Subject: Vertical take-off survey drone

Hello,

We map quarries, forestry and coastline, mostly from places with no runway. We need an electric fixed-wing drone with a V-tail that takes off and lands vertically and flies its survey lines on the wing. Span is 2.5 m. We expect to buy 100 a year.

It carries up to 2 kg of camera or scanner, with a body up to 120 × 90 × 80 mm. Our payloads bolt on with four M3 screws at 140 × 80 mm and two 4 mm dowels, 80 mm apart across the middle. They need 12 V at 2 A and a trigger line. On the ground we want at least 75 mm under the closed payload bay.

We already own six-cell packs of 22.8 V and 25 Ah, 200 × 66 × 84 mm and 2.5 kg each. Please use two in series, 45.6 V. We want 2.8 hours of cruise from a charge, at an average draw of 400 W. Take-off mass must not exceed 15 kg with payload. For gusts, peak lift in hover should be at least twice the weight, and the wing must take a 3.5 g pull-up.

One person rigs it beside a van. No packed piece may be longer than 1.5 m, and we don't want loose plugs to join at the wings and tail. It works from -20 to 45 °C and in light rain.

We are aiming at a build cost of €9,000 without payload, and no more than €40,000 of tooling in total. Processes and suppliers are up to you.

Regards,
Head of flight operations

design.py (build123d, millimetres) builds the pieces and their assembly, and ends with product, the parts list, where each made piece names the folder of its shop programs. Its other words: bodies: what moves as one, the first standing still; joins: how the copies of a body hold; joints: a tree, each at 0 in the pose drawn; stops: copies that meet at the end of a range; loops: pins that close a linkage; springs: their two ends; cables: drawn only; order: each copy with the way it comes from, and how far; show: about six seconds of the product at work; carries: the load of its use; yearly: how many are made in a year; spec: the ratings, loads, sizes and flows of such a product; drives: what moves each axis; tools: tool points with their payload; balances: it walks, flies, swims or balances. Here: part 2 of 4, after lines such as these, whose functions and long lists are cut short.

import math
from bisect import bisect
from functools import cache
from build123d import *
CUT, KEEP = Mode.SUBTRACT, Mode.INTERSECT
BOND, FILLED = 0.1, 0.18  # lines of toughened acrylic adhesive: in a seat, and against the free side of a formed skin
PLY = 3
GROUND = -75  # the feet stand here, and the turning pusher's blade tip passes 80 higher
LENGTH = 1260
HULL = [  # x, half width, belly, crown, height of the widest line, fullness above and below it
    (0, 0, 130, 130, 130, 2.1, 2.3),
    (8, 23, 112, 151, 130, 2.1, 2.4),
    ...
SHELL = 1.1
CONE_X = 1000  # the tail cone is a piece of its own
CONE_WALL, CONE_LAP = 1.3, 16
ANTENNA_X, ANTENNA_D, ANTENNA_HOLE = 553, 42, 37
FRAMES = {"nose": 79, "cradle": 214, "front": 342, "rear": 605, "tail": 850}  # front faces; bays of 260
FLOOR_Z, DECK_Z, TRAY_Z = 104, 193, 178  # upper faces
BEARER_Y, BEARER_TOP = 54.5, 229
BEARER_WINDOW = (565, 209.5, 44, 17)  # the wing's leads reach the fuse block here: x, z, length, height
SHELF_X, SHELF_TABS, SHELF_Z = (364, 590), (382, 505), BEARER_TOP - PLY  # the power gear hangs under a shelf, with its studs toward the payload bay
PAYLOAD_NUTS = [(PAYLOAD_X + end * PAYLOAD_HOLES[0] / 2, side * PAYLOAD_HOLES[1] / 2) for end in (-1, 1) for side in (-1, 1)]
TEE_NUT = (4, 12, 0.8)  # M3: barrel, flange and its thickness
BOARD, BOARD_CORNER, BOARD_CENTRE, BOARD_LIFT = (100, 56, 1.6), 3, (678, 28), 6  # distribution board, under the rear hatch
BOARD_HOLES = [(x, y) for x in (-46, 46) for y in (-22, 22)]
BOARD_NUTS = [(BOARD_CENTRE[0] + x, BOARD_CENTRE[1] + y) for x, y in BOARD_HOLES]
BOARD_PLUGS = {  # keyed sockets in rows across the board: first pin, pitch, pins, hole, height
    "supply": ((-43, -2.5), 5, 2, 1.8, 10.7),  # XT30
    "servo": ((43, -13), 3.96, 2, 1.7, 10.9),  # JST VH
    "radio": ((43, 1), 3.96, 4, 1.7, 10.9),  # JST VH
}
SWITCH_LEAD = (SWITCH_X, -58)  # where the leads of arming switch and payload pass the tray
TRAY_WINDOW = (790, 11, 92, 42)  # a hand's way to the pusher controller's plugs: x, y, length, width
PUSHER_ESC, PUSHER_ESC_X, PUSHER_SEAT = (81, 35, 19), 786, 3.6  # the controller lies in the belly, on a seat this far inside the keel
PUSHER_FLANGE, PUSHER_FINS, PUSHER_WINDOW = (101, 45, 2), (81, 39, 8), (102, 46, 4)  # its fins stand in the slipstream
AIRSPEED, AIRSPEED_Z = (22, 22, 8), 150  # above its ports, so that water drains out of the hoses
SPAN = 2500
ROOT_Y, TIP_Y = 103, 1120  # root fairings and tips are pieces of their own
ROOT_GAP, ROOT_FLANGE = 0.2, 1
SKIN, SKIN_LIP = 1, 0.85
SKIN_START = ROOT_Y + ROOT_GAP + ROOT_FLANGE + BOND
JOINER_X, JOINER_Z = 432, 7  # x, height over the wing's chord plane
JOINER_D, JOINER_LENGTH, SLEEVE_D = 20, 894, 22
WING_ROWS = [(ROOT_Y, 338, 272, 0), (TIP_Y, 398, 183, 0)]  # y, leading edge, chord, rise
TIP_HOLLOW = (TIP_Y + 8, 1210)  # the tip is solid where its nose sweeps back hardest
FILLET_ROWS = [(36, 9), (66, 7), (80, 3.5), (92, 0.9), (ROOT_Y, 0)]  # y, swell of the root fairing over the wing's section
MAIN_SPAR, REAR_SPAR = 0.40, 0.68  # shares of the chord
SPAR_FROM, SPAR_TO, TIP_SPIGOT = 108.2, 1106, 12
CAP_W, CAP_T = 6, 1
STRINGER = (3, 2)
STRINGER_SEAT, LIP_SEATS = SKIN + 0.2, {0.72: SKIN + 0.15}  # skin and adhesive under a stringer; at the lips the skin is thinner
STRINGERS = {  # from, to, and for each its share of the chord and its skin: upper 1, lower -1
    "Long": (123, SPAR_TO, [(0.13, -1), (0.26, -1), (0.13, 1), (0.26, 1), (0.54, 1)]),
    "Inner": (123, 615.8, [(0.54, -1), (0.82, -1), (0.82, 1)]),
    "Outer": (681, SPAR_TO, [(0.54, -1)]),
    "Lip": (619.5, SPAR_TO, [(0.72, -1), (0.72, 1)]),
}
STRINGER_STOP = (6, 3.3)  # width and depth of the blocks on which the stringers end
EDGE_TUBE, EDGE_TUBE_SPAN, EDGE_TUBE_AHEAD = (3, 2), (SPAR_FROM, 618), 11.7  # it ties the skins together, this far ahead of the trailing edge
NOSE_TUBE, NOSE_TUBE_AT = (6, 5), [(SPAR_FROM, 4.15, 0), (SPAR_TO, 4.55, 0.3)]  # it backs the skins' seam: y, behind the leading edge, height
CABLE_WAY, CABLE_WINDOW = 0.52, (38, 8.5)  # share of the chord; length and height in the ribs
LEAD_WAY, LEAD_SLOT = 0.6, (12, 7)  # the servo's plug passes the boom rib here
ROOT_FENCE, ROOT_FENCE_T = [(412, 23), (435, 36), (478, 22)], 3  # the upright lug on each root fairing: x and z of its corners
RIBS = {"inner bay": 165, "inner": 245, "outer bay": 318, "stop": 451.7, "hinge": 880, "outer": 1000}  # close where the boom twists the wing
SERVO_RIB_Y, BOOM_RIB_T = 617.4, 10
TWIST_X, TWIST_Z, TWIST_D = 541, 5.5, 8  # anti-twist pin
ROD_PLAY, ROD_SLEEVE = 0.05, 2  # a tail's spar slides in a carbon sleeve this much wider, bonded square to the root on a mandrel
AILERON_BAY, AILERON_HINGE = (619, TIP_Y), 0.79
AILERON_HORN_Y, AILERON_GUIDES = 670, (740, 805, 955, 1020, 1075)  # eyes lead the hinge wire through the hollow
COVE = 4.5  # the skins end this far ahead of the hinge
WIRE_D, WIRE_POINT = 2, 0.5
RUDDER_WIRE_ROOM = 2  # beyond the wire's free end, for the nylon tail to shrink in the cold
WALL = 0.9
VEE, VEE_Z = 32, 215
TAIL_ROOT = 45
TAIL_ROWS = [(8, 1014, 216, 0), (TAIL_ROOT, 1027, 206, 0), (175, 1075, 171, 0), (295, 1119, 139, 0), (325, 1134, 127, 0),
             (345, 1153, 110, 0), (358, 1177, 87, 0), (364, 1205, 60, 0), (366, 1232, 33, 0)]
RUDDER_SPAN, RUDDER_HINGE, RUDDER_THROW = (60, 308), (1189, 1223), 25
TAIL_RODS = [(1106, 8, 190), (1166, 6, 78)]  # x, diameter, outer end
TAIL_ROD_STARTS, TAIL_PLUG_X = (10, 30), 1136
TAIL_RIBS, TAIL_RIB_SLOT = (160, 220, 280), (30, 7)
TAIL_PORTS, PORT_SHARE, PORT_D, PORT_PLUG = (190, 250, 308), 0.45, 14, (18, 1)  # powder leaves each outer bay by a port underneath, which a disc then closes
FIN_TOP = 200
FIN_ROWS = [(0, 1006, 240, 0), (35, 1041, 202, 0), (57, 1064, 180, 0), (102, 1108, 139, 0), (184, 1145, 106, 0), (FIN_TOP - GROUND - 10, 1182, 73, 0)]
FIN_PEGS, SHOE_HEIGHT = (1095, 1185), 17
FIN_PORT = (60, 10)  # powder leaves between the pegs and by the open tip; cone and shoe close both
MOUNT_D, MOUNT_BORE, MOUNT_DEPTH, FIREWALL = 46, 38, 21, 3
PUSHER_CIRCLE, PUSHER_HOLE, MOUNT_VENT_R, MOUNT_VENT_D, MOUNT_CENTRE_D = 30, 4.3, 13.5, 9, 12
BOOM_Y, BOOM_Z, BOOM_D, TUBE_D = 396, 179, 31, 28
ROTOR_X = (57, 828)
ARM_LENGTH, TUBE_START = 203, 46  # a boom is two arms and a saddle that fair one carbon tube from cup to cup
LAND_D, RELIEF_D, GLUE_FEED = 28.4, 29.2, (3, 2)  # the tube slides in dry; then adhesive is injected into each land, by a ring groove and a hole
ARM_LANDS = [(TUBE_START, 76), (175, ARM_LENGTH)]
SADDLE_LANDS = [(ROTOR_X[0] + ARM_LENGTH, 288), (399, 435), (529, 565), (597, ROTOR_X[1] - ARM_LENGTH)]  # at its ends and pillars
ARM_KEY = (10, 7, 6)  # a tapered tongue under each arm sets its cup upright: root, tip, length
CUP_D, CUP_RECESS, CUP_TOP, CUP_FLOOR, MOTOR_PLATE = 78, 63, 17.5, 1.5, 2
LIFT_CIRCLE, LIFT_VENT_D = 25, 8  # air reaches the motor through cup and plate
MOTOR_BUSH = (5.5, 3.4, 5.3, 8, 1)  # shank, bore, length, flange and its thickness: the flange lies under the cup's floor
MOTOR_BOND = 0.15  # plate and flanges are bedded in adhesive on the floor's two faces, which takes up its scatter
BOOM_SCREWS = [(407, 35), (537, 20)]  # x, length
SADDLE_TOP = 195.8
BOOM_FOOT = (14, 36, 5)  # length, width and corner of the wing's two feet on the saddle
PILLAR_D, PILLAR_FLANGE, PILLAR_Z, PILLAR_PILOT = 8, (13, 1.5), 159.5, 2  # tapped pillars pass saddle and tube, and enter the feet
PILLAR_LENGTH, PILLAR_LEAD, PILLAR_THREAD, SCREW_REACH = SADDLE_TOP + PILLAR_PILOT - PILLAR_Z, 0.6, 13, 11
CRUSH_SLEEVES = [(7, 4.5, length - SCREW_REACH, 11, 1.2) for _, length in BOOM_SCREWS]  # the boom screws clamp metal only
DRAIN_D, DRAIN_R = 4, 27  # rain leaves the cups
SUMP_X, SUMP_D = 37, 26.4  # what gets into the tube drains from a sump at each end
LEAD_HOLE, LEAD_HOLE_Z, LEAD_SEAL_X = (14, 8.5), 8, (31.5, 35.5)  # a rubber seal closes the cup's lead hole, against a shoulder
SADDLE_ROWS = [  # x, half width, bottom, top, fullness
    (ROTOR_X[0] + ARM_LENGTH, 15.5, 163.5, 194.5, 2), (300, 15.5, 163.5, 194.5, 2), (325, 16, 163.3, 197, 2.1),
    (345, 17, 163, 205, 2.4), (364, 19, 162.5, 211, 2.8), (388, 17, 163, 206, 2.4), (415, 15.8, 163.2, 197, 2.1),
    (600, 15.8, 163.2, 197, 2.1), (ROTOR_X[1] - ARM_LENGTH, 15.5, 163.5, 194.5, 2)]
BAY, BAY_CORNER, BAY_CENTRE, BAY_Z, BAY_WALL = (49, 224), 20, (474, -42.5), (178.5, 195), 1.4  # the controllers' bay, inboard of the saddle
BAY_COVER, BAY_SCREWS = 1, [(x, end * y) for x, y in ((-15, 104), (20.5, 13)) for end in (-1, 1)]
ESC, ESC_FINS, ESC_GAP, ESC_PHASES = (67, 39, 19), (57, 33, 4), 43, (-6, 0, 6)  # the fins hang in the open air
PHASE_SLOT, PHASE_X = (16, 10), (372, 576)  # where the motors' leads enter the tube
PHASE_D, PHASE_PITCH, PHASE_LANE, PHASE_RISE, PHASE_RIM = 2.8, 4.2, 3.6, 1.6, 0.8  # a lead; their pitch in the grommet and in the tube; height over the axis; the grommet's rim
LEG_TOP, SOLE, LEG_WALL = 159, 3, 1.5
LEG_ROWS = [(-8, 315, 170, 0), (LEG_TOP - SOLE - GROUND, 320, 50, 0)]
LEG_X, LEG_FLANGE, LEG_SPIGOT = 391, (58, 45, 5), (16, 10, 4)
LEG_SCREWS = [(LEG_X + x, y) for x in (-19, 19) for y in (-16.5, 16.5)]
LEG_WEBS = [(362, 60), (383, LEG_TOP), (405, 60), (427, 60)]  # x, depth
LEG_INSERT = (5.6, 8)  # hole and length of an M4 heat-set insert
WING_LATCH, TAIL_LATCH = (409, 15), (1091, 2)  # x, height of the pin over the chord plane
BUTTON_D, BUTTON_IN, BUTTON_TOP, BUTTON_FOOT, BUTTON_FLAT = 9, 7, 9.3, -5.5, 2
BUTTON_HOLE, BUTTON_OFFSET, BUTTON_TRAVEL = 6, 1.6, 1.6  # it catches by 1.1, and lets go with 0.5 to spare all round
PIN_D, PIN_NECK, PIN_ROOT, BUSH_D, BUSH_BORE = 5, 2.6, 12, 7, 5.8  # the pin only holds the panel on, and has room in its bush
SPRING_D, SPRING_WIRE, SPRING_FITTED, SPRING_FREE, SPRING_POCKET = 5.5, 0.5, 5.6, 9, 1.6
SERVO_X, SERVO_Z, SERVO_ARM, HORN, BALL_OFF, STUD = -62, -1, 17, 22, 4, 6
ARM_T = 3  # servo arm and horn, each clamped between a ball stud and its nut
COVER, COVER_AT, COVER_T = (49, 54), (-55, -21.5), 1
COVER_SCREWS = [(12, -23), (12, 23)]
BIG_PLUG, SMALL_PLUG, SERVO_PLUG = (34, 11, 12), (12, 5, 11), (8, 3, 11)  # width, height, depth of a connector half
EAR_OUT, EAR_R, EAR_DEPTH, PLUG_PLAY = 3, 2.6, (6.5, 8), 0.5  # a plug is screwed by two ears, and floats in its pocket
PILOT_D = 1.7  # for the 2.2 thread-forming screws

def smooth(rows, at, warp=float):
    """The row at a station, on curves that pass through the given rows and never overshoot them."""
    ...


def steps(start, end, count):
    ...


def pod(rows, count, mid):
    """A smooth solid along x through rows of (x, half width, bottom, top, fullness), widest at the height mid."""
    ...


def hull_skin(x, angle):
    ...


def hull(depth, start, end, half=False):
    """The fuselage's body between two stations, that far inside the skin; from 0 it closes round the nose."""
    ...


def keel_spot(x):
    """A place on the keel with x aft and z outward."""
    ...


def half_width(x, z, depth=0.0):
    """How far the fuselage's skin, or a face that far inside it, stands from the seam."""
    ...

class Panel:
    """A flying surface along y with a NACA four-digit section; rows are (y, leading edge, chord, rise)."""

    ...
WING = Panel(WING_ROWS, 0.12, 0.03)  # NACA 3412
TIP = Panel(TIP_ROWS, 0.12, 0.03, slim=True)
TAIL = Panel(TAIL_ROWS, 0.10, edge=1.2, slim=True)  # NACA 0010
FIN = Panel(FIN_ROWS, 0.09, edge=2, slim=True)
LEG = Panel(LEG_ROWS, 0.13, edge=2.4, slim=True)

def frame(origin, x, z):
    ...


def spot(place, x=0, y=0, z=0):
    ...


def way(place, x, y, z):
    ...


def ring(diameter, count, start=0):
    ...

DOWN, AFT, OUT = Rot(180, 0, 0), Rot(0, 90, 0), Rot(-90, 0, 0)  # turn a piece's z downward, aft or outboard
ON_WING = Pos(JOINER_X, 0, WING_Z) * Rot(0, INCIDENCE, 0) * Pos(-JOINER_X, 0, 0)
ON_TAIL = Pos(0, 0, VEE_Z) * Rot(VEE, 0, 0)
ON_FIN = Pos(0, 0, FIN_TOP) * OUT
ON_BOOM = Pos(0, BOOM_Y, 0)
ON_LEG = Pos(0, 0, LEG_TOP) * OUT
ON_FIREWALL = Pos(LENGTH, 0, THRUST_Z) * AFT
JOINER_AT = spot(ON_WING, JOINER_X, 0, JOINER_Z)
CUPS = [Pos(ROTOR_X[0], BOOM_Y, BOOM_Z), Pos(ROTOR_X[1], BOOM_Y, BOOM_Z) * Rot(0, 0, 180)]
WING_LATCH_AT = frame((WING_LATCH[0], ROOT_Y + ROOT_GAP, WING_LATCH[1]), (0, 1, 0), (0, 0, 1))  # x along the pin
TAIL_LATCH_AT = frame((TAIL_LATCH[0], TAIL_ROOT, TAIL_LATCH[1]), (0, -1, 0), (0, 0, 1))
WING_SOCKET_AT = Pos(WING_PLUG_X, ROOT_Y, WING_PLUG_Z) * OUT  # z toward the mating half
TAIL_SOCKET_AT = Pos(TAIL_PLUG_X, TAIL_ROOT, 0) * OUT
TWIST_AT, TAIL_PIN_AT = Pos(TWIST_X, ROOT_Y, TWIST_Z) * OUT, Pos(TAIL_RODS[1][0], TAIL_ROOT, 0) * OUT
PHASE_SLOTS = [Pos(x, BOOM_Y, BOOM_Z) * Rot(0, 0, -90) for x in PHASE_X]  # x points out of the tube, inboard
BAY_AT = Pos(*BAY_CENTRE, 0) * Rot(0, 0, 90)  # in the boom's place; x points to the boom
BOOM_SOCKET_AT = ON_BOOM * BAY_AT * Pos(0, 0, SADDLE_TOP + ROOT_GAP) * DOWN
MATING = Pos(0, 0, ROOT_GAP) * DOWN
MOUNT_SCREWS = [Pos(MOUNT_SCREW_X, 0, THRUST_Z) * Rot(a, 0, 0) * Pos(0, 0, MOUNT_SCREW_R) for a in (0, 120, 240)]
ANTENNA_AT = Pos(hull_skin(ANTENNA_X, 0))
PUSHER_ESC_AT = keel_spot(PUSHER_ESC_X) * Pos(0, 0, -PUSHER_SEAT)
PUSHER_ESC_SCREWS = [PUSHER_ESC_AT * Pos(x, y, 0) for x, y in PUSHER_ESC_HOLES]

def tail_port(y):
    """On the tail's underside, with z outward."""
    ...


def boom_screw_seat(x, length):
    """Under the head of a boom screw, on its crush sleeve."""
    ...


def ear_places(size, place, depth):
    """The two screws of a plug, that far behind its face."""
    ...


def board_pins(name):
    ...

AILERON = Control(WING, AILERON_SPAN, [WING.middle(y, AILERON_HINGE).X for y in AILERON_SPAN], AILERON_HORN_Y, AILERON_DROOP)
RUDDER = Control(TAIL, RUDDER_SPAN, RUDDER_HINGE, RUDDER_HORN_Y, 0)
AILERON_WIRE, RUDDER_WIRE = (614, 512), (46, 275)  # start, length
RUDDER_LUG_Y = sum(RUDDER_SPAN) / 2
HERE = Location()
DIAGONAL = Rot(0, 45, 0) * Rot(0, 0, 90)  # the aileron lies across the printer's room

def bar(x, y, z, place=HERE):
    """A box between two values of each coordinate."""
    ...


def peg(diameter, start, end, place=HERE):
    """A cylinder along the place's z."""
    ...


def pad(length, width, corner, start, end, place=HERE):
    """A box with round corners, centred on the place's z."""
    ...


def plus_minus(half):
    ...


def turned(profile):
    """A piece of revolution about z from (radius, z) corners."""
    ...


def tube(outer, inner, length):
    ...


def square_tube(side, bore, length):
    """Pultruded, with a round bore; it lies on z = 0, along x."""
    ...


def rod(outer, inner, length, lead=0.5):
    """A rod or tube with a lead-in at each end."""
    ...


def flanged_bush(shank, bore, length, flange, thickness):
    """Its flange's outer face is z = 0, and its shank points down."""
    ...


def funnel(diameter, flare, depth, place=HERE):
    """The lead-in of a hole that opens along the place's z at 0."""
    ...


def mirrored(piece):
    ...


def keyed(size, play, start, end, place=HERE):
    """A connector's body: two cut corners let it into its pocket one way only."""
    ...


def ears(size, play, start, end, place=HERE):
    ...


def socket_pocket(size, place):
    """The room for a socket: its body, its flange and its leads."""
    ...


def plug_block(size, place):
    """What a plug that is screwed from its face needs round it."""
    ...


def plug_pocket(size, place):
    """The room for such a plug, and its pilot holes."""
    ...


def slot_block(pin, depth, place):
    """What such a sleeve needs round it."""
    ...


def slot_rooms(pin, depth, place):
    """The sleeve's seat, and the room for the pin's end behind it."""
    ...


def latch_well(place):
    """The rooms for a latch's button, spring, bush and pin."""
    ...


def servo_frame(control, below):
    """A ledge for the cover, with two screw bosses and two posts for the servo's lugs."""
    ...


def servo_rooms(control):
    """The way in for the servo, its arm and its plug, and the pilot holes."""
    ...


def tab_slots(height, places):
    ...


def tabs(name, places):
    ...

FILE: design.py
def make_wing_bearer():
    """Carries the joiner's sleeve between the two main frames."""
    start, end = FRAMES["front"] + PLY, FRAMES["rear"]
    with BuildPart() as bearer:
        with BuildSketch(Plane.XZ):
            with Locations((start, DECK_Z - PLY)):
                Rectangle(end - start, BEARER_TOP - DECK_Z + PLY, align=Align.MIN)
            with Locations([(FRAMES[name] + PLY / 2, DECK_Z + 13) for name in ("front", "rear")]):
                Rectangle(PLY, 16)
            with Locations((JOINER_AT.X, JOINER_AT.Z)):
                Circle(SLEEVE_D / 2 + BOND, mode=CUT)
            with Locations(BEARER_WINDOW[:2]):
                RectangleRounded(*BEARER_WINDOW[2:], 4, mode=CUT)
            tab_slots(DECK_Z + PLY, [x for x, y in PAYLOAD_NUTS if y > 0])
            tab_slots(BEARER_TOP, SHELF_TABS)
        extrude(amount=PLY / 2, both=True)
    return bearer.part


def make_avionics_tray():
    """Bonded to both shells, it closes the fuselage's section under the rear opening."""
    start, end = FRAMES["rear"] + PLY, FRAMES["tail"]
    edge = [(x, min(half_width(x, z, SHELL + 0.15) for z in (TRAY_Z - PLY, TRAY_Z))) for x in steps(start, end, 12)]
    with BuildPart() as tray:
        with BuildSketch(Plane.XY.offset(TRAY_Z - PLY)):
            with BuildLine():
                right = Spline(*edge)
                other = Spline(*((x, -y) for x, y in edge))
                Line(right @ 0, other @ 0)
                Line(right @ 1, other @ 1)
            make_face()
            tabs("rear", (-40, 40))
            tabs("tail", (0,))
            with Locations(BOARD_CENTRE):
                RectangleRounded(66, 32, 10, mode=CUT)  # air from the belly's inlets reaches the board
            with Locations(TRAY_WINDOW[:2]):
                RectangleRounded(*TRAY_WINDOW[2:], 10, mode=CUT)
            with Locations(BOARD_NUTS):
                Circle(TEE_NUT[0] / 2, mode=CUT)
            with Locations(SWITCH_LEAD):
                Circle(5, mode=CUT)
        extrude(amount=PLY)
    return tray.part


def make_controller_frame():
    """Bonded in the belly round the pusher controller's window. Its flat seat takes the controller's flange from outside."""
    length, width, corner = PUSHER_WINDOW
    with BuildPart() as seat:
        add(pad(length + 14, width + 14, corner + 4, -2, 6, PUSHER_ESC_AT))
        add(hull(SHELL + FILLED, PUSHER_ESC_X - 80, PUSHER_ESC_X + 80), mode=KEEP)
        add([peg(7.6, -6.5, -1, at) for at in PUSHER_ESC_SCREWS])
        add(pad(*PUSHER_WINDOW, 0, 8, PUSHER_ESC_AT), mode=CUT)
        add(pad(PUSHER_ESC[0] + 1, PUSHER_ESC[1] + 1, 2, -8, 1, PUSHER_ESC_AT), mode=CUT)
        add([peg(4, -7, 1, at) for at in PUSHER_ESC_SCREWS], mode=CUT)
    return seat.part


def make_antenna_cover():
    """A low dome on the fuselage's back; the satellite receiver sits in its socket."""
    with BuildPart() as cover:
        with BuildSketch(Plane.XZ):
            with BuildLine():
                Polyline((0, 3.4), (0, -6), (ANTENNA_D / 2, -6), (ANTENNA_D / 2, 0.6))
                RadiusArc((ANTENNA_D / 2, 0.6), (ANTENNA_D / 2 - 2, 2.4), -2)
                RadiusArc((ANTENNA_D / 2 - 2, 2.4), (0, 3.4), -180)
            make_face()
        revolve(axis=Axis.Z)
        add(hull(-BOND, ANTENNA_X - 40, ANTENNA_X + 40).moved(ANTENNA_AT.inverse()), mode=CUT)
        add(peg(ANTENNA_HOLE - 0.6, -9, 1.5))
        add(peg(33, -10, 1), mode=CUT)
    return cover.part


@cache
def make_right_root_fairing():
    """The wing's stub, in the wing's place: it blends into the shell and takes the joiner, the pins and the socket."""
    lead, chord, _ = WING_ROWS[0][1:]

    def stub(depth, share, end):
        sections = []
        for y in steps(FILLET_ROWS[0][0], end, 7):
            swell = smooth(FILLET_ROWS, y)[0]
            panel = Panel([(at, lead - 1.6 * swell, chord + 3.6 * swell, 0) for at in (0, ROOT_Y)], WING.thickness, WING.camber)
            sections.append(panel.section(y, depth - 0.7 * swell, share))
        return Solid.make_loft(sections)

    across = lambda x, z: Pos(x, 0, z) * OUT
    fuselage = lambda depth: hull(depth, 280, 680, half=True).moved(ON_WING.inverse())
    with BuildPart() as room:
        add(stub(1.2, 0.88, ROOT_Y - 3))
        add(peg(SLEEVE_D + 4, 0, ROOT_Y, across(JOINER_X, JOINER_Z)), mode=CUT)
        add(slot_block(TWIST_D, ROOT_Y, TWIST_AT), mode=CUT)
        add(peg(PIN_D + 5, ROOT_Y - PIN_ROOT - 2, ROOT_Y, across(*WING_LATCH)), mode=CUT)
        add(bar((-25, 25), (-7.5, 7.5), (-8.5, 0), WING_SOCKET_AT), mode=CUT)
    with BuildPart() as fairing:
        add(stub(0, 1, ROOT_Y))
        add(room.part, mode=CUT)
        with BuildSketch(Plane.XZ.offset(-ROOT_Y)) as fence:
            Polygon(*((x, z - 2) for x, z in ROOT_FENCE[::2]), *ROOT_FENCE[::-1], align=None)
            fillet(fence.vertices().sort_by(Axis.Y)[-1], 8)
        extrude(amount=ROOT_FENCE_T)
        add(fuselage(-0.15), mode=CUT)
        add(peg(SLEEVE_D + 2 * BOND, 0, ROOT_Y + 1, across(JOINER_X, JOINER_Z)), mode=CUT)
        add(slot_rooms(TWIST_D, ROOT_Y, TWIST_AT), mode=CUT)
        add(peg(PIN_D + 2 * BOND, ROOT_Y + ROOT_GAP - PIN_ROOT, ROOT_Y + 1, across(*WING_LATCH)), mode=CUT)
        add([*socket_pocket(BIG_PLUG, WING_SOCKET_AT), *(peg(PILOT_D, -7.5, 0, at) for at in ear_places(BIG_PLUG, WING_SOCKET_AT, 0))], mode=CUT)
    return fairing.part


def make_left_root_fairing():
    return mirrored(make_right_root_fairing())


def make_tail_cone():
    """The end of the fuselage, with the V-tail's stubs, their sockets and latch wells, and the motor mount's seat."""
    end, ((spar_x, spar_d, _), (_, pin_d, _)) = LENGTH - FIREWALL, TAIL_RODS
    spar, pin_depth = Pos(spar_x, 0, 0) * OUT, TAIL_ROOT - TAIL_ROD_STARTS[1] + 1
    stubs = lambda *solids: [twin for solid in solids for twin in (solid.moved(ON_TAIL), solid.moved(ON_TAIL).mirror(Plane.XZ))]
    with BuildPart() as room:
        add(hull(CONE_WALL, CONE_X + 6, LENGTH - MOUNT_DEPTH - 2))
        add(stubs(TAIL.body(steps(14, TAIL_ROOT - 2.2, 3), 1.2, 0.8)))
        add([bar((x - 2.2, x + 2.2), (-45, 45), (VEE_Z - 4, 260)) for x, _, _ in TAIL_RODS], mode=CUT)
        add(stubs(peg(spar_d + ROD_SLEEVE + 3.6, 5, TAIL_ROOT, spar), slot_block(pin_d, pin_depth + 4, TAIL_PIN_AT)), mode=CUT)
        add(stubs(bar((-1, 19), (-7, 7), (-11.2, 14), TAIL_LATCH_AT), bar((-10, 10), (-4.5, 4.5), (-6, 0), TAIL_SOCKET_AT)), mode=CUT)
    with BuildPart() as cone:
        add(hull(0, CONE_X, end))
        add(hull(SHELL + FILLED, CONE_X - CONE_LAP, CONE_X + 3))
        add(stubs(TAIL.body(steps(12, TAIL_ROOT, 3))))
        add(room.part, mode=CUT)
        add(hull(SHELL + FILLED + CONE_WALL, CONE_X - CONE_LAP - 4, CONE_X + 10), mode=CUT)
        add(peg(MOUNT_D + 0.2, -MOUNT_DEPTH - 0.5, 1, ON_FIREWALL), mode=CUT)
        add(peg(MOUNT_D - 3, -MOUNT_DEPTH - 6, 1, ON_FIREWALL), mode=CUT)
        add([room_ for at in MOUNT_SCREWS for room_ in (peg(3.4, -4, 1, at), peg(6.6, 0, 3, at))], mode=CUT)
        add(stubs(peg(spar_d + ROD_SLEEVE + 2 * BOND, TAIL_ROD_STARTS[0] - 1, TAIL_ROOT + 1, spar), *slot_rooms(pin_d, pin_depth, TAIL_PIN_AT)), mode=CUT)
        add(stubs(*latch_well(TAIL_LATCH_AT), *socket_pocket(SMALL_PLUG, TAIL_SOCKET_AT)), mode=CUT)
        add([pad(9 + play, 9 + 2 * BOND, 4.5, -5, 4, Pos(hull_skin(x, math.pi))) for x, play in zip(FIN_PEGS, (2 * BOND, 1.6))], mode=CUT)  # a hole and a slot
    return cone.part


def make_ventral_fin():
    """It guards the pusher and is the third foot. Two hollow pegs locate it on the tail cone."""
    belly = lambda depth: hull(depth, CONE_X - 10, LENGTH)
    pegs = [Pos(hull_skin(x, math.pi)) for x in FIN_PEGS]
    with BuildPart() as room:
        add(FIN.body(steps(1, FIN_ROWS[-1][0] + 1, 12), 1.1, 0.88).moved(ON_FIN))
        add(belly(-2), mode=CUT)
        add([peg(9, -6, 4, at) for at in pegs], mode=CUT)
    with BuildPart() as fin:
        add(FIN.body(steps(0, FIN_ROWS[-1][0], 12)).moved(ON_FIN))
        add(room.part, mode=CUT)
        add(belly(-BOND), mode=CUT)
        add([peg(9, -3, 3, at) for at in pegs])
        add([peg(5, -8, 4, at) for at in pegs], mode=CUT)
        add(pad(*FIN_PORT, 4.5, -4, 6, keel_spot(sum(FIN_PEGS) / 2)), mode=CUT)
    return fin.part


def make_fin_shoe():
    foot, tip = FIN_TOP - GROUND, FIN_ROWS[-1][0]
    top = foot - SHOE_HEIGHT
    shoe = Panel([(top, 1173, 84, 0), (top + 8, 1179, 78, 0), (top + 14, 1191, 66, 0), (foot, 1205, 51, 0)], 0.13, edge=5)
    with BuildPart() as skid:
        add(shoe.body(steps(top, foot, 3)).moved(ON_FIN))
        add(FIN.body(steps(top - 2, tip + BOND, 2), -0.15, 1.004).moved(ON_FIN), mode=CUT)
    return skid.part


def make_motor_mount():
    """The dark firewall: a cup that three radial screws hold in the tail cone. z points aft from its face."""
    spigot, bore, flange = MOUNT_D / 2, MOUNT_BORE / 2, HULL[-1][1]
    with BuildPart() as mount:
        with BuildSketch(Plane.XZ):
            Polygon((MOUNT_CENTRE_D / 2, 0), (MOUNT_CENTRE_D / 2, -FIREWALL), (bore, -FIREWALL), (bore, -MOUNT_DEPTH), (spigot - 1, -MOUNT_DEPTH),
                    (spigot, 1 - MOUNT_DEPTH), (spigot, -FIREWALL), (flange, -FIREWALL), (flange, 0), align=None)
        revolve(axis=Axis.Z)
        with BuildSketch():
            with PolarLocations(PUSHER_CIRCLE / 2, 4, 45):
                Circle(PUSHER_HOLE / 2)
            with PolarLocations(MOUNT_VENT_R, 4):
                Circle(MOUNT_VENT_D / 2)
        extrude(amount=-FIREWALL, mode=CUT)
        add([peg(3, -8, 0, ON_FIREWALL.inverse() * at) for at in MOUNT_SCREWS], mode=CUT)  # M3
    return mount.part


def make_distribution_board():
    with BuildPart() as board:
        with BuildSketch():
            RectangleRounded(*BOARD[:2], BOARD_CORNER)
            with Locations(BOARD_HOLES):
                Circle(1.6, mode=CUT)
            for use, (_, _, _, diameter, _) in BOARD_PLUGS.items():
                with Locations(board_pins(use)):
                    Circle(diameter / 2, mode=CUT)
        extrude(amount=BOARD[2])
    return board.part


# ================================================================ wing
SKIN_STATIONS = steps(SKIN_START, TIP_Y, 16)


def aileron_cutout():
    """The corners of the aileron's bay in the skins."""
    inner, outer = (AILERON.hinge(y) for y in (AILERON_BAY[0], TIP_Y + 20))
    return [(inner.X - COVE, inner.Y), (640, inner.Y), (640, outer.Y), (outer.X - COVE, outer.Y)]


def skin_holes():
    """Round holes of the upper skin as (x, y, diameter): boom screws and latch button."""
    screws = [(spot(ON_WING.inverse() * boom_screw_seat(*screw), z=4).X, BOOM_Y, 9) for screw in BOOM_SCREWS]
    return [*screws, (WING_LATCH[0], ROOT_Y + ROOT_GAP + BUTTON_IN, BUTTON_D + 0.8)]


def skin_windows():
    """Windows of the lower skin as (x, y, length, width, turn, corner): servo cover, boom socket and the hardpoint's feet."""
    seat, socket, aft = AILERON.seat.position, (ON_WING.inverse() * BOOM_SOCKET_AT).position, way(AILERON.seat, 1, 0, 0)
    return [(seat.X, seat.Y, COVER[0] + 0.8, COVER[1] + 0.8, math.degrees(math.atan2(aft.Y, aft.X)), 3),
            (socket.X, socket.Y, BIG_PLUG[1] + 2, 1.3 * BIG_PLUG[0] + 2, 0, 2.5),
            *((spot(ON_WING.inverse(), x, 0, SADDLE_TOP).X, BOOM_Y, BOOM_FOOT[0] + 1, BOOM_FOOT[1] + 1, 0, BOOM_FOOT[2]) for x, _ in BOOM_SCREWS)]


@cache
def wing_skin(side):
    with BuildPart() as skin:
        add(WING.half(SKIN_STATIONS, side))
        add(WING.half([SKIN_START - 5, *SKIN_STATIONS[1:-1], TIP_Y + 5], side, SKIN, skirt=2), mode=CUT)
        with BuildSketch() as cuts:
            Polygon(*aileron_cutout(), align=None)
            fillet(cuts.vertices(), 2)
            for x, y, diameter in skin_holes() if side > 0 else ():
                with Locations((x, y)):
                    Circle(diameter / 2)
            for x, y, length, width, turn, corner in skin_windows() if side < 0 else ():
                with Locations((x, y)):
                    RectangleRounded(length, width, corner, rotation=turn)
        extrude(amount=40, both=True, mode=CUT)
        add(bar((300, 640), (0, SPAN), plus_minus(FILLED / 2)), mode=CUT)
    return skin.part


def make_right_upper_skin():
    return wing_skin(1)


def make_right_lower_skin():
    return wing_skin(-1)


def make_left_upper_skin():
    return mirrored(wing_skin(1))


def make_left_lower_skin():
    return mirrored(wing_skin(-1))


def spar_edge(share, y, side):
    """A point on the upper or lower edge of a spar's web."""
    room = SKIN + FILLED + (0.08 + CAP_T if share == MAIN_SPAR else 0.11 + 0.03 * side)
    return WING.point(y, side * math.sqrt(share)) - Vector(0, 0, side * room)


def spar_place(share):
    """x runs along the spar from its root; y is across its web."""
    start, end = (WING.middle(y, share) for y in (SPAR_FROM, SPAR_TO))
    return frame((start.X, start.Y, 0), (end.X - start.X, end.Y - start.Y, 0), (0, 0, 1))


def cap_place(side):
    start, end = (spar_edge(MAIN_SPAR, y, side) + Vector(0, 0, side * CAP_T / 2) for y in (SPAR_FROM, SPAR_TO))
    chordwise = WING.point(SPAR_FROM, side * math.sqrt(MAIN_SPAR + 0.01)) - WING.point(SPAR_FROM, side * math.sqrt(MAIN_SPAR - 0.01))
    along = (end - start).normalized()
    return frame(start, along, Vector(1, 0, 0.4 * chordwise.Z / chordwise.X).cross(along))


def spar_web(share):
    """Slots from below halve with the ribs."""
    inward = spar_place(share).inverse()
    flat = lambda point: (spot(inward, *point).X, point.Z)
    crossings = [(y, PLY) for y in (*RIBS.values(), SERVO_RIB_Y)] + [(BOOM_Y, BOOM_RIB_T)]
    with BuildPart() as web:
        with BuildSketch(Plane.XZ):
            Polygon(*(flat(spar_edge(share, y, side)) for y, side in ((SPAR_FROM, -1), (SPAR_TO, -1), (SPAR_TO, 1), (SPAR_FROM, 1))), align=None)
            for y, thickness in crossings:
                with Locations(flat(WING.middle(y, share))):
                    Rectangle(thickness + 0.3, 30, align=(Align.CENTER, Align.MAX), mode=CUT)
        extrude(amount=PLY / 2, both=True)
    return web.part


def make_main_spar_web():
    return spar_web(MAIN_SPAR)


def make_rear_spar_web():
    return spar_web(REAR_SPAR)


def stringer_point(y, share, side, depth):
    """A point of a stringer, that far from the edge that is bonded to the skin."""
    return WING.point(y, side * math.sqrt(share), LIP_SEATS.get(share, STRINGER_SEAT) + depth)


def stringer_place(start, end, share, side):
    """x runs along the stringer from its root; z points away from its skin."""
    root, tip, free = (stringer_point(y, share, side, depth) for y, depth in ((start, 0), (end, 0), (start, 1)))
    along = (tip - root).normalized()
    return frame(root, along, along.cross(free - root).cross(along))


def stringer(name):
    start, end, _ = STRINGERS[name]
    return square_tube(*STRINGER, end - start)


def stringer_stops(names, length, outboard=False):
    """Blocks that are bonded to the skins at the stringers' ends, and take their push when the skins shrink in the cold."""
    width, depth = STRINGER_STOP
    reach = lambda span: (span + BOND, span + length) if outboard else (-length, -BOND)
    return [bar(reach(end - start), plus_minus(width / 2), (0.15, depth), stringer_place(start, end, *place))
            for start, end, places in (STRINGERS[name] for name in names) for place in places]


def edge_axis(y):
    return WING.middle(y, 1 - EDGE_TUBE_AHEAD / smooth(WING_ROWS, y)[1])


def nose_axis(y):
    behind, height = smooth(NOSE_TUBE_AT, y)
    return Vector(smooth(WING_ROWS, y)[0] + behind, y, height)

def cable_way(y):
    return WING.middle(y, CABLE_WAY)


def rib(y, thickness, share, sleeve=False, hinge=False, cables=True):
    """A rib centred on y = 0, with slots for the webs, notches for caps and stringers, and a way for the cables."""
    narrow = y + thickness / 2
    chord = smooth(WING_ROWS, y)[1]
    flat = lambda point: (point.X, point.Z)
    outward = {1: (Align.CENTER, Align.MIN), -1: (Align.CENTER, Align.MAX)}
    with BuildPart() as plate:
        with BuildSketch(Plane.XZ):
            add(Plane.XZ.offset(-narrow).to_local_coords(Face(WING.section(narrow, SKIN + FILLED, share))))
            with Locations((nose_axis(narrow).X + NOSE_TUBE[0] / 2 + BOND, 0)):
                Rectangle(20, 40, align=(Align.MAX, Align.CENTER), mode=CUT)
            if hinge:
                with Locations(flat(AILERON.hinge(y))):
                    Circle(AILERON.radius(y) - 1)
                    Rectangle(16, 6.5, align=(Align.MAX, Align.CENTER))
                    Circle(WIRE_D / 2 + BOND, mode=CUT)
            for spar in (MAIN_SPAR, REAR_SPAR):
                with Locations(flat(WING.middle(y, spar))):
                    Rectangle(PLY + 0.3, 30, align=outward[1], mode=CUT)
            for side in (1, -1):
                with Locations(flat(spar_edge(MAIN_SPAR, y, side) - Vector(0, 0, 0.1 * side))):
                    Rectangle(CAP_W + 0.4, 5, align=outward[side], mode=CUT)
            for line, side in (place for start, end, places in STRINGERS.values() if start < y < end for place in places):
                middle, edge = (stringer_point(y, line, side, depth) for depth in (STRINGER[0] / 2, STRINGER[0] + 0.35 + 0.1 * side))
                with Locations((middle.X, edge.Z)):
                    Rectangle(STRINGER[0] + 1.1 + 0.05 * thickness, 10, align=outward[side], mode=CUT)
            if sleeve:
                with Locations((JOINER_X, JOINER_Z)):
                    Circle(SLEEVE_D / 2 + BOND, mode=CUT)
            if cables:
                with Locations(flat(cable_way(y))):
                    SlotOverall(*CABLE_WINDOW, rotation=-1, mode=CUT)
            with Locations(flat(WING.middle(y, 0.08))):
                Circle(0.022 * chord, mode=CUT)
        extrude(amount=thickness / 2, both=True)
    return plate.part


def make_inner_bay_rib():
    return rib(RIBS["inner bay"], PLY, 0.93, sleeve=True)


def make_inner_rib():
    return rib(RIBS["inner"], PLY, 0.93, sleeve=True)


def make_outer_bay_rib():
    return rib(RIBS["outer bay"], PLY, 0.93, sleeve=True)


def make_stop_rib():
    """It closes the sleeve, and stops the joiner."""
    return rib(RIBS["stop"], PLY, 0.93)


def make_hinge_rib():
    return rib(RIBS["hinge"], PLY, 0.735, hinge=True, cables=False)


def make_outer_rib():
    return rib(RIBS["outer"], PLY, 0.735, cables=False)


def wing_inside(start, end, gap=FILLED):
    return WING.body((start, end), SKIN + gap, 0.95)


@cache
def make_right_root_rib():
    """It closes the wing's root and carries the latch, the sleeve, the anti-twist pin and the plug."""
    face = ROOT_Y + ROOT_GAP
    across = lambda x, z: Pos(x, 0, z) * OUT
    with BuildPart() as root:
        add(bar((300, 640), (face + 0.5, SPAR_FROM - BOND), (-20, 40)))
        add(bar((WING_LATCH[0] - 7, WING_LATCH[0] + 7), (face + 1, face + 19), (3, 40)))
        add(peg(TWIST_D + 5, face + 1, face + 24, across(TWIST_X, TWIST_Z)))
        add(plug_block(BIG_PLUG, WING_SOCKET_AT * MATING))
        add(wing_inside(face, face + 30, 0.25), mode=KEEP)
        add(stringer_stops(("Long", "Inner"), 16))
        add(WING.body((face, face + ROOT_FLANGE)))
        add(peg(SLEEVE_D + 2 * BOND, 0, face + 40, across(JOINER_X, JOINER_Z)), mode=CUT)
        add(peg(TWIST_D + 2 * BOND, 0, face + 22, across(TWIST_X, TWIST_Z)), mode=CUT)
        add(peg(16, 0, face + 10, across(374, 4)), mode=CUT)
        add(latch_well(WING_LATCH_AT), mode=CUT)
        add(plug_pocket(BIG_PLUG, WING_SOCKET_AT * MATING), mode=CUT)
    return root.part


def make_left_root_rib():
    return mirrored(make_right_root_rib())


@cache
def make_right_boom_rib():
    """The hardpoint: two posts for the crush sleeves, whose wide feet pass the lower skin and bear on the saddle, and a box for the socket."""
    upright = ON_WING.inverse()
    posts = [upright * Pos(x, BOOM_Y, SADDLE_TOP) for x, _ in BOOM_SCREWS]
    socket, reach = upright * BOOM_SOCKET_AT, -BAY_CENTRE[1]
    length, width, corner = BOOM_FOOT
    with BuildPart() as hardpoint:
        for at in posts:
            add([peg(18, -1, 40, at), pad(length + 3, width + 4, corner + 1, -1, 6, at)])
            with BuildSketch(Plane(at * Rot(0, 0, 90) * Rot(90, 0, 0))):  # gussets take a side load on the leg
                Polygon((-width / 2, 5), (width / 2, 5), (7, 26), (-7, 26), align=None)
            extrude(amount=2.5, both=True)
        add([bar((-25, reach), (-7.5, 7.5), (-7, -1.3), socket), bar((BIG_PLUG[0] / 2 + 1, reach), (-1, 1), (-40, -2), socket)])
        add(wing_inside(BOOM_Y - reach - 30, BOOM_Y + 30, 2 * FILLED), mode=KEEP)
        add(rib(BOOM_Y, BOOM_RIB_T, 0.93, sleeve=True, cables=False).moved(ON_BOOM))
        add([pad(*BOOM_FOOT, 0, 4, at) for at in posts])
        for at, screw, (shank, _, _, flange, thickness), play in zip(posts, BOOM_SCREWS, CRUSH_SLEEVES, (0.2, 1.2)):  # a hole and a slot for the pillars
            add([peg(shank + 2 * BOND, -1, 40, at), peg(flange + 0.4, -thickness, 12, upright * boom_screw_seat(*screw))], mode=CUT)
            add(pad(PILLAR_D + play, PILLAR_D + 0.2, PILLAR_D / 2, -1, PILLAR_PILOT + 0.3, at), mode=CUT)
        add(keyed(BIG_PLUG, BOND, -BIG_PLUG[2], 2, socket), mode=CUT)
        add(pad(*LEAD_SLOT, 3, -BOOM_RIB_T, BOOM_RIB_T, Pos(WING.middle(BOOM_Y, LEAD_WAY)) * OUT), mode=CUT)
    return hardpoint.part


def make_left_boom_rib():
    return mirrored(make_right_boom_rib())


@cache
def make_right_servo_rib():
    """The rib at the aileron's inner end, with the hinge's eye and the servo's frame."""
    with BuildPart() as mount:
        add(rib(SERVO_RIB_Y, PLY, 0.93, hinge=True).moved(Pos(0, SERVO_RIB_Y, 0)))
        add([*servo_frame(AILERON, 0), *stringer_stops(["Lip"], 14)])
        add(servo_rooms(AILERON), mode=CUT)
    return mount.part


def make_left_servo_rib():
    return mirrored(make_right_servo_rib())


@cache
def make_right_wing_tip():
    stations = [TIP_Y + BOND, 1133, 1146, 1159, 1172, 1184, 1195, 1205, 1214, 1222, 1229, 1235, 1240, 1244, 1247.5, SPAN / 2]
    with BuildPart() as tip:
        add(TIP.body(stations))
        add(Solid.extrude(Face(WING.section(TIP_Y, SKIN + FILLED, 0.73)), (0, -TIP_SPIGOT - 1, 0)).moved(Pos(0, 1, 0)))
        add(TIP.body([TIP_HOLLOW[0], *stations[1:8], TIP_HOLLOW[1]], WALL + 0.2, 0.88), mode=CUT)
        add(Solid.extrude(Face(WING.section(TIP_Y, SKIN + FILLED + 1.2, 0.71)), (0, -TIP_SPIGOT - 12, 0)).moved(Pos(0, 10, 0)), mode=CUT)
        add(stringer_stops(("Long", "Outer", "Lip"), 11, outboard=True))
        add(peg(WIRE_D + 0.3, 0, AILERON_WIRE[1] + 0.5, AILERON.wire(AILERON_WIRE[0])), mode=CUT)
    return tip.part


def make_left_wing_tip():
    return mirrored(make_right_wing_tip())


def control_surface(control, lug_y, entry, guides=(), place=HERE):
    """A hollow surface with solid bearings for the hinge wire, a slot for the middle lug, and its horn.

    entry: 1 if the wire comes from the tip, -1 from the root. On that side each bearing and guide has a funnel.
    """
    start, end = control.span
    horn_y = control.place.position.Y
    bays = [(start + 6, horn_y - 12), (horn_y + 1, lug_y - 8), (lug_y + 8, end - 6)]
    on_hinge = lambda y: place * control.wire(y)
    with BuildPart() as surface:
        add(control.body(start, end).moved(place))
        add([control.body(a, b, WALL).moved(place) for a, b in bays], mode=CUT)
        add([peg(2 * control.radius(y) - WALL, -3, 0, on_hinge(y)) for y in guides])
        horn = place * control.place * Pos(0, -BALL_OFF, 0) * Rot(90, 0, 0)
        with BuildSketch(Plane(horn)):
            Polygon((2.5, -2), (-3.2, 0.8 - HORN), (2.6, -2 - HORN), (18, -2), align=None)
        extrude(amount=ARM_T)
        add(peg(7.2, 0, ARM_T, horn * Pos(0, -HORN, 0)))
        add(peg(2.2, 0, ARM_T, horn * Pos(0, -HORN, 0)), mode=CUT)
        add(peg(WIRE_D + 0.4, -5, end - start + 10, on_hinge(start)), mode=CUT)
        add([funnel(WIRE_D + 0.4, 1.2, 2, on_hinge(y) * (HERE if entry > 0 else DOWN)) for y in (*guides, *(bay[entry < 0] for bay in bays))], mode=CUT)
        add(bar((-10, control.radius(lug_y) + 0.5), (-10, 10), (-2.1, 2.1), on_hinge(lug_y)), mode=CUT)
        for a, b in ((start - 1, horn_y + 4), (end - 9, end + 1)):  # powder leaves by the ends
            first, last = (control.panel.middle(y, control.panel.share(control.hinge(y).X + 6, y)) for y in (a, b))
            add(peg(4.2, -1, (last - first).length, place * Location(Plane(first, z_dir=last - first))), mode=CUT)
    return surface.part


@cache
def make_right_aileron():
    return control_surface(AILERON, RIBS["hinge"], 1, AILERON_GUIDES, DIAGONAL)


def make_left_aileron():
    return mirrored(make_right_aileron())


def make_servo_cover():
    """Flat in its own XZ plane, so that it serves on both sides."""
    with BuildPart() as cover:
        with BuildSketch(Plane.XZ):
            RectangleRounded(*COVER, 2.6)
            with Locations(COVER_SCREWS):
                Circle(1.25, mode=CUT)
            with Locations((SERVO_X - COVER_AT[0], -BALL_OFF - ARM_T / 2 - COVER_AT[1])):
                RectangleRounded(24, 5, 1, mode=CUT)
        extrude(amount=COVER_T / 2, both=True)
    return cover.part


# ================================================================ tail
@cache
def make_right_tail():
    """A hollow panel with ribs, sockets for its two rods, a servo frame and a cove for the ruddervator."""
    root = TAIL_ROOT + ROOT_GAP
    start, end = RUDDER_SPAN
    stations = [*steps(root, 280, 10), 298, 313, 326, 337, 346, 353, 358.5, 362, 364.6, TAIL_ROWS[-1][0]]
    to_cove = lambda y: TAIL.share(RUDDER.hinge(y).X - RUDDER.radius(min(y, end)) - 2, y)
    across = lambda x, z=0: Pos(x, 0, z) * OUT
    with BuildPart() as room:
        add(TAIL.body([root + 2.5, *stations[1:15]], WALL, to_cove))
        for y in TAIL_RIBS:
            openings = pad(*TAIL_RIB_SLOT, 3, 0, 400, across(TAIL.middle(y, PORT_SHARE).X)), peg(6, 0, 400, across(TAIL.middle(y, 0.12).X))
            add(bar((1000, 1260), (y, y + 1), (-12, 12)).cut(*openings), mode=CUT)
        add([peg(PORT_PLUG[0] + 3, -PORT_PLUG[1] - 1.3, 1, tail_port(y)) for y in TAIL_PORTS], mode=CUT)
        for x, diameter, outer in TAIL_RODS:
            add(peg(diameter + 2.4, 0, outer + 1.5, across(x)), mode=CUT)
            add(bar((x - 0.6, x + 0.6), (0, outer), (-12, 12)), mode=CUT)
        add(peg(PIN_D + 5, 0, root + PIN_ROOT + 1.5, across(*TAIL_LATCH)), mode=CUT)
        add(plug_block(SMALL_PLUG, TAIL_SOCKET_AT * MATING), mode=CUT)
        add(servo_frame(RUDDER, 3), mode=CUT)
    with BuildPart() as bay:
        with BuildSketch(Plane.XY.offset(-12)):
            first, last = (RUDDER.hinge(y) for y in (start - 1.4, end + 1.4))
            Polygon((first.X - 3, first.Y), (1280, first.Y), (1280, last.Y), (last.X - 3, last.Y), align=None)
        extrude(amount=24)
        add(Solid.make_loft([Wire.make_circle(RUDDER.radius(p.Y) + 0.7, Plane(p, x_dir=(1, 0, 0), z_dir=(0, 1, 0))) for p in (first, last)]))
        lug = RUDDER.wire(RUDDER_LUG_Y)
        add([peg(6.4, -1.5, 1.5, lug), bar((-9, 0), (-2.4, 2.4), (-1.5, 1.5), lug)], mode=CUT)
    with BuildPart() as tail:
        add(TAIL.body(stations))
        add(room.part, mode=CUT)
        add(bay.part, mode=CUT)
        add(pad(COVER[0] + 0.6, COVER[1] + 0.6, 2.8, -5, 0, RUDDER.seat), mode=CUT)
        add(servo_rooms(RUDDER), mode=CUT)
        add(peg(WIRE_D + 2 * BOND, -5, RUDDER_WIRE[1] + RUDDER_WIRE_ROOM, RUDDER.wire(RUDDER_WIRE[0])), mode=CUT)
        add([peg(diameter + 2 * BOND, 0, outer, across(x)) for x, diameter, outer in TAIL_RODS], mode=CUT)
        add(peg(PIN_D + 2 * BOND, 0, TAIL_ROOT + PIN_ROOT, across(*TAIL_LATCH)), mode=CUT)
        add(plug_pocket(SMALL_PLUG, TAIL_SOCKET_AT * MATING), mode=CUT)
        add(peg(9, 0, root + 5, across(1064)), mode=CUT)  # powder leaves by the root
        for at in map(tail_port, TAIL_PORTS):
            add([peg(PORT_D, -4, 1, at), peg(PORT_PLUG[0] + 0.4, -PORT_PLUG[1] - BOND, 1, at)], mode=CUT)
    return tail.part


def make_powder_plug():
    return tube(PORT_PLUG[0], 0, PORT_PLUG[1])


def make_left_tail():
    return mirrored(make_right_tail())


@cache
def make_right_ruddervator():
    return control_surface(RUDDER, RUDDER_LUG_Y, -1)


def make_left_ruddervator():
    return mirrored(make_right_ruddervator())


# ================================================================ booms
def arm_key(play, place=HERE):
    """The tongue under an arm's end, or with play its notch in the saddle; in the arm's place."""
    root, tip, length = ARM_KEY
    half = lambda x: play + (root + (tip - root) * x / length) / 2
    outline = Wire.make_polygon([(ARM_LENGTH + x, side * half(x), -BOOM_D) for x, side in ((-1, -1), (length + 4 * play, -1), (length + 4 * play, 1), (-1, 1))])
    return Solid.extrude(Face(outline), (0, 0, BOOM_D - 8)).moved(place)


def tube_bore(lands, start, place=HERE):
    """The bore for the boom's tube, along x: short lands, each with its groove and its feed hole from below, and a relief between them."""
    groove, feed = GLUE_FEED
    middles = [sum(land) / 2 for land in lands]
    reliefs = [(a[1], b[0]) for a, b in zip(lands, lands[1:])] + [(x - groove / 2, x + groove / 2) for x in middles]
    return [peg(LAND_D, start, lands[-1][1] + 10, place * AFT), *(peg(RELIEF_D, *span, place * AFT) for span in reliefs),
            *(peg(feed, -BOOM_D, 0, place * Pos(x, 0, 0)) for x in middles)]


def lead_hole(grow, start, end):
    """The way for a motor's leads out of its cup."""
    width, height = (size + 2 * grow for size in LEAD_HOLE)
    return pad(height, width, 4 + grow, start, end, Pos(0, 0, LEAD_HOLE_Z) * AFT)


def phase_slot(rim, place=HERE):
    """The slot in the tube's wall with a rim round it, along x."""
    length, height = (size + 2 * rim for size in PHASE_SLOT)
    return pad(height, length, 3 + rim, 0, 21, place * AFT)


def make_boom_arm():
    """A motor cup and the sleeve that fairs the carbon tube. x points to the saddle. The motor is bolted to a plate and bushes that are bonded to the cup's floor."""
    shank, _, length, flange, thickness = MOTOR_BUSH
    radius, recess, half = CUP_D / 2, CUP_RECESS / 2, BOOM_D / 2
    neck = [(16, 31, -11, 14, 2.6), (30, 25.5, -13.5, 15.3, 2.5), (42, 19, -15, half, 2.2), (56, 16.2, -half, half, 2),
            (74, half, -half, half, 2), (ARM_LENGTH, half, -half, half, 2)]
    wells = ring(LIFT_CIRCLE, 4, 45)
    with BuildPart() as room:
        with BuildSketch(Plane.XZ):
            with BuildLine():
                Polyline((14, -15), (0, -15), (0, CUP_FLOOR - 2.5), (radius - 4, CUP_FLOOR - 2.5))
                ThreePointArc((radius - 4, CUP_FLOOR - 2.5), (26.5, -11), (14, -15))
            make_face()
        revolve(axis=Axis.Z)
        add([peg(flange + 3.5, -20, 5, at) for at in wells], mode=CUT)
        add([bar((13, 45), (-0.8, 0.8), (-20, 5), Rot(0, 0, 45 + 90 * k)) for k in range(4)], mode=CUT)
    with BuildPart() as arm:
        with BuildSketch(Plane.XZ):
            with BuildLine():
                Polyline((recess + 2, CUP_TOP), (0, CUP_TOP), (0, -16.5), (14, -16.5))
                Spline((14, -16.5), (29, -11), (radius, 7), (recess + 2, CUP_TOP), tangents=((1, 0), (-1, 0.15)))
            make_face()
        revolve(axis=Axis.Z)
        add(pod(neck, 26, 0))
        add(arm_key(0) & peg(BOOM_D - 0.4, 0, 2 * ARM_LENGTH, AFT))
        add(room.part, mode=CUT)
        add(peg(CUP_RECESS, CUP_FLOOR, 30), mode=CUT)
        add(peg(10, -4, 5), mode=CUT)
        add([peg(shank + 0.2, -20, 5, at) for at in wells], mode=CUT)
        add([peg(flange + 0.4, -20, CUP_FLOOR + 2 * MOTOR_BOND - length + thickness, at) for at in wells], mode=CUT)
        add([peg(LIFT_VENT_D, -20, 5, at) for at in ring(2 * MOUNT_VENT_R, 4)], mode=CUT)
        add([peg(DRAIN_D, -20, 5, at) for at in (HERE, *ring(2 * DRAIN_R, 4), Pos((SUMP_X + TUBE_START) / 2, 0, 0))], mode=CUT)
        add([peg(SUMP_D, SUMP_X, TUBE_START + 1, AFT), *tube_bore(ARM_LANDS, TUBE_START)], mode=CUT)
        add([lead_hole(0, 28, LEAD_SEAL_X[1]), lead_hole(-1, 28, SUMP_X + 1)], mode=CUT)
    return arm.part


def make_motor_plate():
    with BuildPart() as plate:
        with BuildSketch():
            Circle(CUP_RECESS / 2 - 0.2)
            Circle(5, mode=CUT)
            with PolarLocations(LIFT_CIRCLE / 2, 4, 45):
                Circle(1.65, mode=CUT)
            with PolarLocations(MOUNT_VENT_R, 4):
                Circle(LIFT_VENT_D / 2, mode=CUT)
            with PolarLocations(DRAIN_R, 4):
                Circle(DRAIN_D / 2, mode=CUT)
        extrude(amount=-MOTOR_PLATE)
    return plate.part


def make_motor_bush():
    return flanged_bush(*MOTOR_BUSH)


def make_long_crush_sleeve():
    return flanged_bush(*CRUSH_SLEEVES[0])


def make_short_crush_sleeve():
    return flanged_bush(*CRUSH_SLEEVES[1])


def make_boom_pillar():
    """Its flange lies under the saddle; its top, tapped M4, is the pilot that enters the wing's foot."""
    radius, (flange, thickness), floor = PILLAR_D / 2, PILLAR_FLANGE, PILLAR_LENGTH - PILLAR_THREAD
    return turned([(0, 0), (flange / 2, 0), (flange / 2, thickness), (radius, thickness), (radius, PILLAR_LENGTH - PILLAR_LEAD), (radius - PILLAR_LEAD, PILLAR_LENGTH),
                   (2, PILLAR_LENGTH), (2, floor), (1.65, floor), (1.65, floor - 2.5), (0, floor - 3.5)])


def bay_plan(inset, reach):
    """The controllers' bay from above, round its centre. reach: how far it runs toward the boom."""
    far, half = inset - BAY[0] / 2, BAY[1] / 2 - inset
    outline = Face(Wire.make_polygon([(far, -half), (reach, -half), (reach, half), (far, half)]))
    return outline.fillet_2d(BAY_CORNER - inset, outline.vertices().group_by(Axis.X)[0])


def bay_prism(inset, reach, start, end):
    return Solid.extrude(bay_plan(inset, reach), (0, 0, end - start)).moved(BAY_AT * Pos(0, 0, start))


@cache
def make_right_saddle():
    """The fairing round the middle of the boom's tube: seats for the wing's feet and the leg, and a bay that opens downward for two controllers."""
    start, end = SADDLE_ROWS[0][0], SADDLE_ROWS[-1][0]
    on_wing, plug = ON_BOOM.inverse() * ON_WING, ON_BOOM.inverse() * BOOM_SOCKET_AT * MATING
    (floor, roof), (front, rear) = BAY_Z, (x for x, _ in BOOM_SCREWS)
    pillar_seat, leg_seat = PILLAR_Z + PILLAR_FLANGE[1], LEG_TOP + LEG_INSERT[1] + 2.5
    with BuildPart() as room:
        add(bay_prism(BAY_WALL, BAY[0] / 2 - BAY_WALL, floor - 1, roof - BAY_WALL))
        add([peg(7, 0, roof, BAY_AT * Pos(*at)) for at in BAY_SCREWS], mode=CUT)
        add(ears(BIG_PLUG, 1, -EAR_DEPTH[0], 0, plug), mode=CUT)
    with BuildPart() as bay:
        add(bay_prism(0, -BAY_CENTRE[1], floor, roof))
        add(bar((front + 10, rear - 10), (BAY_CENTRE[1] + BAY[0] / 2, 1), (0, roof - BAY_WALL)), mode=CUT)
    with BuildPart() as saddle:
        add(pod(SADDLE_ROWS, 28, BOOM_Z))
        add(LEG.body((-8, 0)).moved(ON_LEG))
        add(WING.body((BOOM_Y - 30, BOOM_Y + 30), -0.5, 0.3).moved(on_wing), mode=CUT)
        add(bar((357, 420), (BOOM_Y - 30, BOOM_Y + 30), (0.3, 40), on_wing), mode=CUT)
        add(bay.part)
        add([pad(BOOM_FOOT[0] + 3, BOOM_FOOT[1], BOOM_FOOT[2], z, SADDLE_TOP + 1, Pos(x, 0, 0)) for x, z in ((front, leg_seat - 1), (rear, BOOM_Z - 3))])
        add([pad(12, LEG_FLANGE[1], 5.5, LEG_TOP, leg_seat, Pos(x, 0, 0)) for x, _ in LEG_SCREWS[::2]])
        add(peg(PILLAR_FLANGE[0] + 1, pillar_seat, BOOM_Z, Pos(rear, 0, 0)))
        add(bar((390, end + 1), (-30, 30), (SADDLE_TOP, 240)), mode=CUT)
        add(room.part, mode=CUT)
        add(bay_prism(-0.3, BAY[0] / 2 + 0.3, leg_seat, floor), mode=CUT)
        add(tube_bore(SADDLE_LANDS, start - 1, Pos(0, 0, BOOM_Z)), mode=CUT)
        add([arm_key(BOND / 2, ON_BOOM.inverse() * cup) for cup in CUPS], mode=CUT)
        for x in (front, rear):
            add([peg(PILLAR_D + 2 * BOND, LEG_TOP - 1, 240, Pos(x, 0, 0)), peg(PILLAR_FLANGE[0] + 0.4, LEG_TOP - 1, pillar_seat, Pos(x, 0, 0))], mode=CUT)
        add([phase_slot(PHASE_RIM + 0.2, ON_BOOM.inverse() * at) for at in PHASE_SLOTS], mode=CUT)
        add([keyed(BIG_PLUG, PLUG_PLAY, -BIG_PLUG[2], 2, plug), *(peg(PILOT_D, -1, 8, at) for at in ear_places(BIG_PLUG, plug, EAR_DEPTH[0]))], mode=CUT)
        add([peg(PILOT_D, floor - 1, floor + 7, BAY_AT * Pos(*at)) for at in BAY_SCREWS], mode=CUT)
        add([peg(LEG_INSERT[0], -1, LEG_INSERT[1] + 1, Pos(*at, LEG_TOP)) for at in LEG_SCREWS], mode=CUT)
        add(pad(LEG_SPIGOT[0] + 0.3, LEG_SPIGOT[1] + 0.3, 4, -1, LEG_SPIGOT[2] + 0.4, Pos(LEG_X, 0, LEG_TOP)), mode=CUT)
    return saddle.part


def make_left_saddle():
    return mirrored(make_right_saddle())


def make_controller_cover():
    """It holds both controllers up in their bay and spreads their heat; their fins pass its windows. x points to the boom."""
    with BuildPart() as cover:
        with BuildSketch():
            add(bay_plan(0, BAY[0] / 2))
            with Locations([(0, y) for y in plus_minus((ESC[0] + ESC_GAP) / 2)]):
                RectangleRounded(ESC_FINS[1] + 1, ESC_FINS[0] + 1, 1, mode=CUT)
            with Locations(BAY_SCREWS):
                Circle(1.25, mode=CUT)
        extrude(amount=-BAY_COVER)
    return cover.part


def make_leg():
    """A hollow tapered blade with a spigot, and a flange that four screws hold from below; in the boom's place."""
    foot, top = LEG_ROWS[-1][0], Pos(LEG_X, 0, LEG_TOP)
    flange = pad(*LEG_FLANGE[:2], 6, -LEG_FLANGE[2], 0, top)
    with BuildPart() as room:
        add(LEG.body((3, foot - 5), LEG_WALL, 0.86).moved(ON_LEG))
        add([flange, *(bar((x - 0.6, x + 0.6), (-20, 20), (LEG_TOP - depth, LEG_TOP)) for x, depth in LEG_WEBS)], mode=CUT)
    with BuildPart() as leg:
        add([LEG.body((0, foot)).moved(ON_LEG), flange, pad(*LEG_SPIGOT[:2], 4, -1, LEG_SPIGOT[2], top)])
        chamfer(leg.edges().group_by(Axis.Z)[-1], 0.8)
        add(room.part, mode=CUT)
        add([peg(4.5, -8, 1, Pos(*at, LEG_TOP)) for at in LEG_SCREWS], mode=CUT)
        add([peg(6, -8, 8, Pos(x, 0, LEG_TOP)) for x in (345, 372, LEG_X, 440)], mode=CUT)  # powder leaves by the top
    return leg.part


def make_sole():
    lead, chord, _ = LEG_ROWS[-1][1:]
    with BuildPart() as sole:
        with BuildSketch(Plane.XY.offset(GROUND)):
            with Locations((lead + chord / 2 - 4, 0)):
                SlotOverall(chord - 8, 10)
        extrude(amount=SOLE)
    return sole.part


# ================================================================ latches
def make_latch_button():
    """The pin passes its cross hole; the spring lifts the hole's edge into the pin's groove. z = 0 is the pin's axis."""
    radius, pocket = BUTTON_D / 2, SPRING_D / 2 + 0.25
    with BuildPart() as button:
        with BuildSketch(Plane.XZ):
            Polygon((0, BUTTON_FOOT + SPRING_POCKET), (pocket, BUTTON_FOOT + SPRING_POCKET), (pocket, BUTTON_FOOT), (radius - 0.4, BUTTON_FOOT),
                    (radius, BUTTON_FOOT + 0.4), (radius, BUTTON_TOP - 0.6), (radius - 0.6, BUTTON_TOP), (0, BUTTON_TOP), align=None)
        revolve(axis=Axis.Z)
        # the bush reaches into this notch: it stops the button both ways and keeps it from turning
        add(bar((-radius - 1, -BUTTON_FLAT), (-6, 6), (-BUSH_D / 2, BUSH_D / 2 + BUTTON_TRAVEL)), mode=CUT)
        add(peg(BUTTON_HOLE, -6, 6, Pos(0, 0, BUTTON_OFFSET) * AFT), mode=CUT)
    return button.part


BUSH_LENGTH = BUTTON_IN - BUTTON_FLAT - 0.15
PIN_GROOVE = (BUSH_LENGTH - 0.2, BUTTON_IN + BUTTON_D / 2 + 0.15)
PIN_KEY, PIN_NOSE = (-8, -5), (13, 16.5, 1.6)  # a groove that keys the adhesive; the cone's start, its tip and the tip's diameter


def make_latch_pin():
    radius, (land, tip, tip_d) = PIN_D / 2, PIN_NOSE
    groove = lambda span, floor: [(radius, span[0]), (floor, span[0]), (floor, span[1]), (radius, span[1])]
    return turned([(0, -PIN_ROOT), (radius - 0.5, -PIN_ROOT), (radius, 0.5 - PIN_ROOT), *groove(PIN_KEY, radius - 0.5), *groove(PIN_GROOVE, PIN_NECK / 2),
                   (radius, land), (tip_d / 2, tip), (0, tip)])


def make_latch_bush():
    outer, inner = BUSH_D / 2, BUSH_BORE / 2
    return turned([(inner + 0.3, 0), (outer, 0), (outer, BUSH_LENGTH), (inner, BUSH_LENGTH), (inner, 0.3)])


def make_latch_spring():
    return tube(SPRING_D, SPRING_D - 2 * SPRING_WIRE, SPRING_FITTED)


def make_aileron_wire():
    return rod(WIRE_D, 0, AILERON_WIRE[1], WIRE_POINT)


def make_ruddervator_wire():
    return rod(WIRE_D, 0, RUDDER_WIRE[1], WIRE_POINT)


# ================================================================ bought pieces
SLEEVE_BORE = JOINER_D + 0.1
SLEEVE_END = RIBS["stop"] - PLY / 2 - BOND
TUBE_X = (ROTOR_X[0] + TUBE_START + 0.5, ROTOR_X[1] - TUBE_START - 0.5)
AUTOPILOT, AUTOPILOT_AT, DAMPER = (94, 44, 31), (668, -28), 3
RADIO, RADIO_AT = (57, 28, 13), (785, -30)
RECEIVER, RECEIVER_AT = (30, 18, 8), (749, 47)
AIRSPEED_AT, PITOT_END, STATIC_END = Pos(FRAMES["nose"] + PLY, 0, AIRSPEED_Z) * AFT, FRAMES["nose"] + PLY + 3, 4
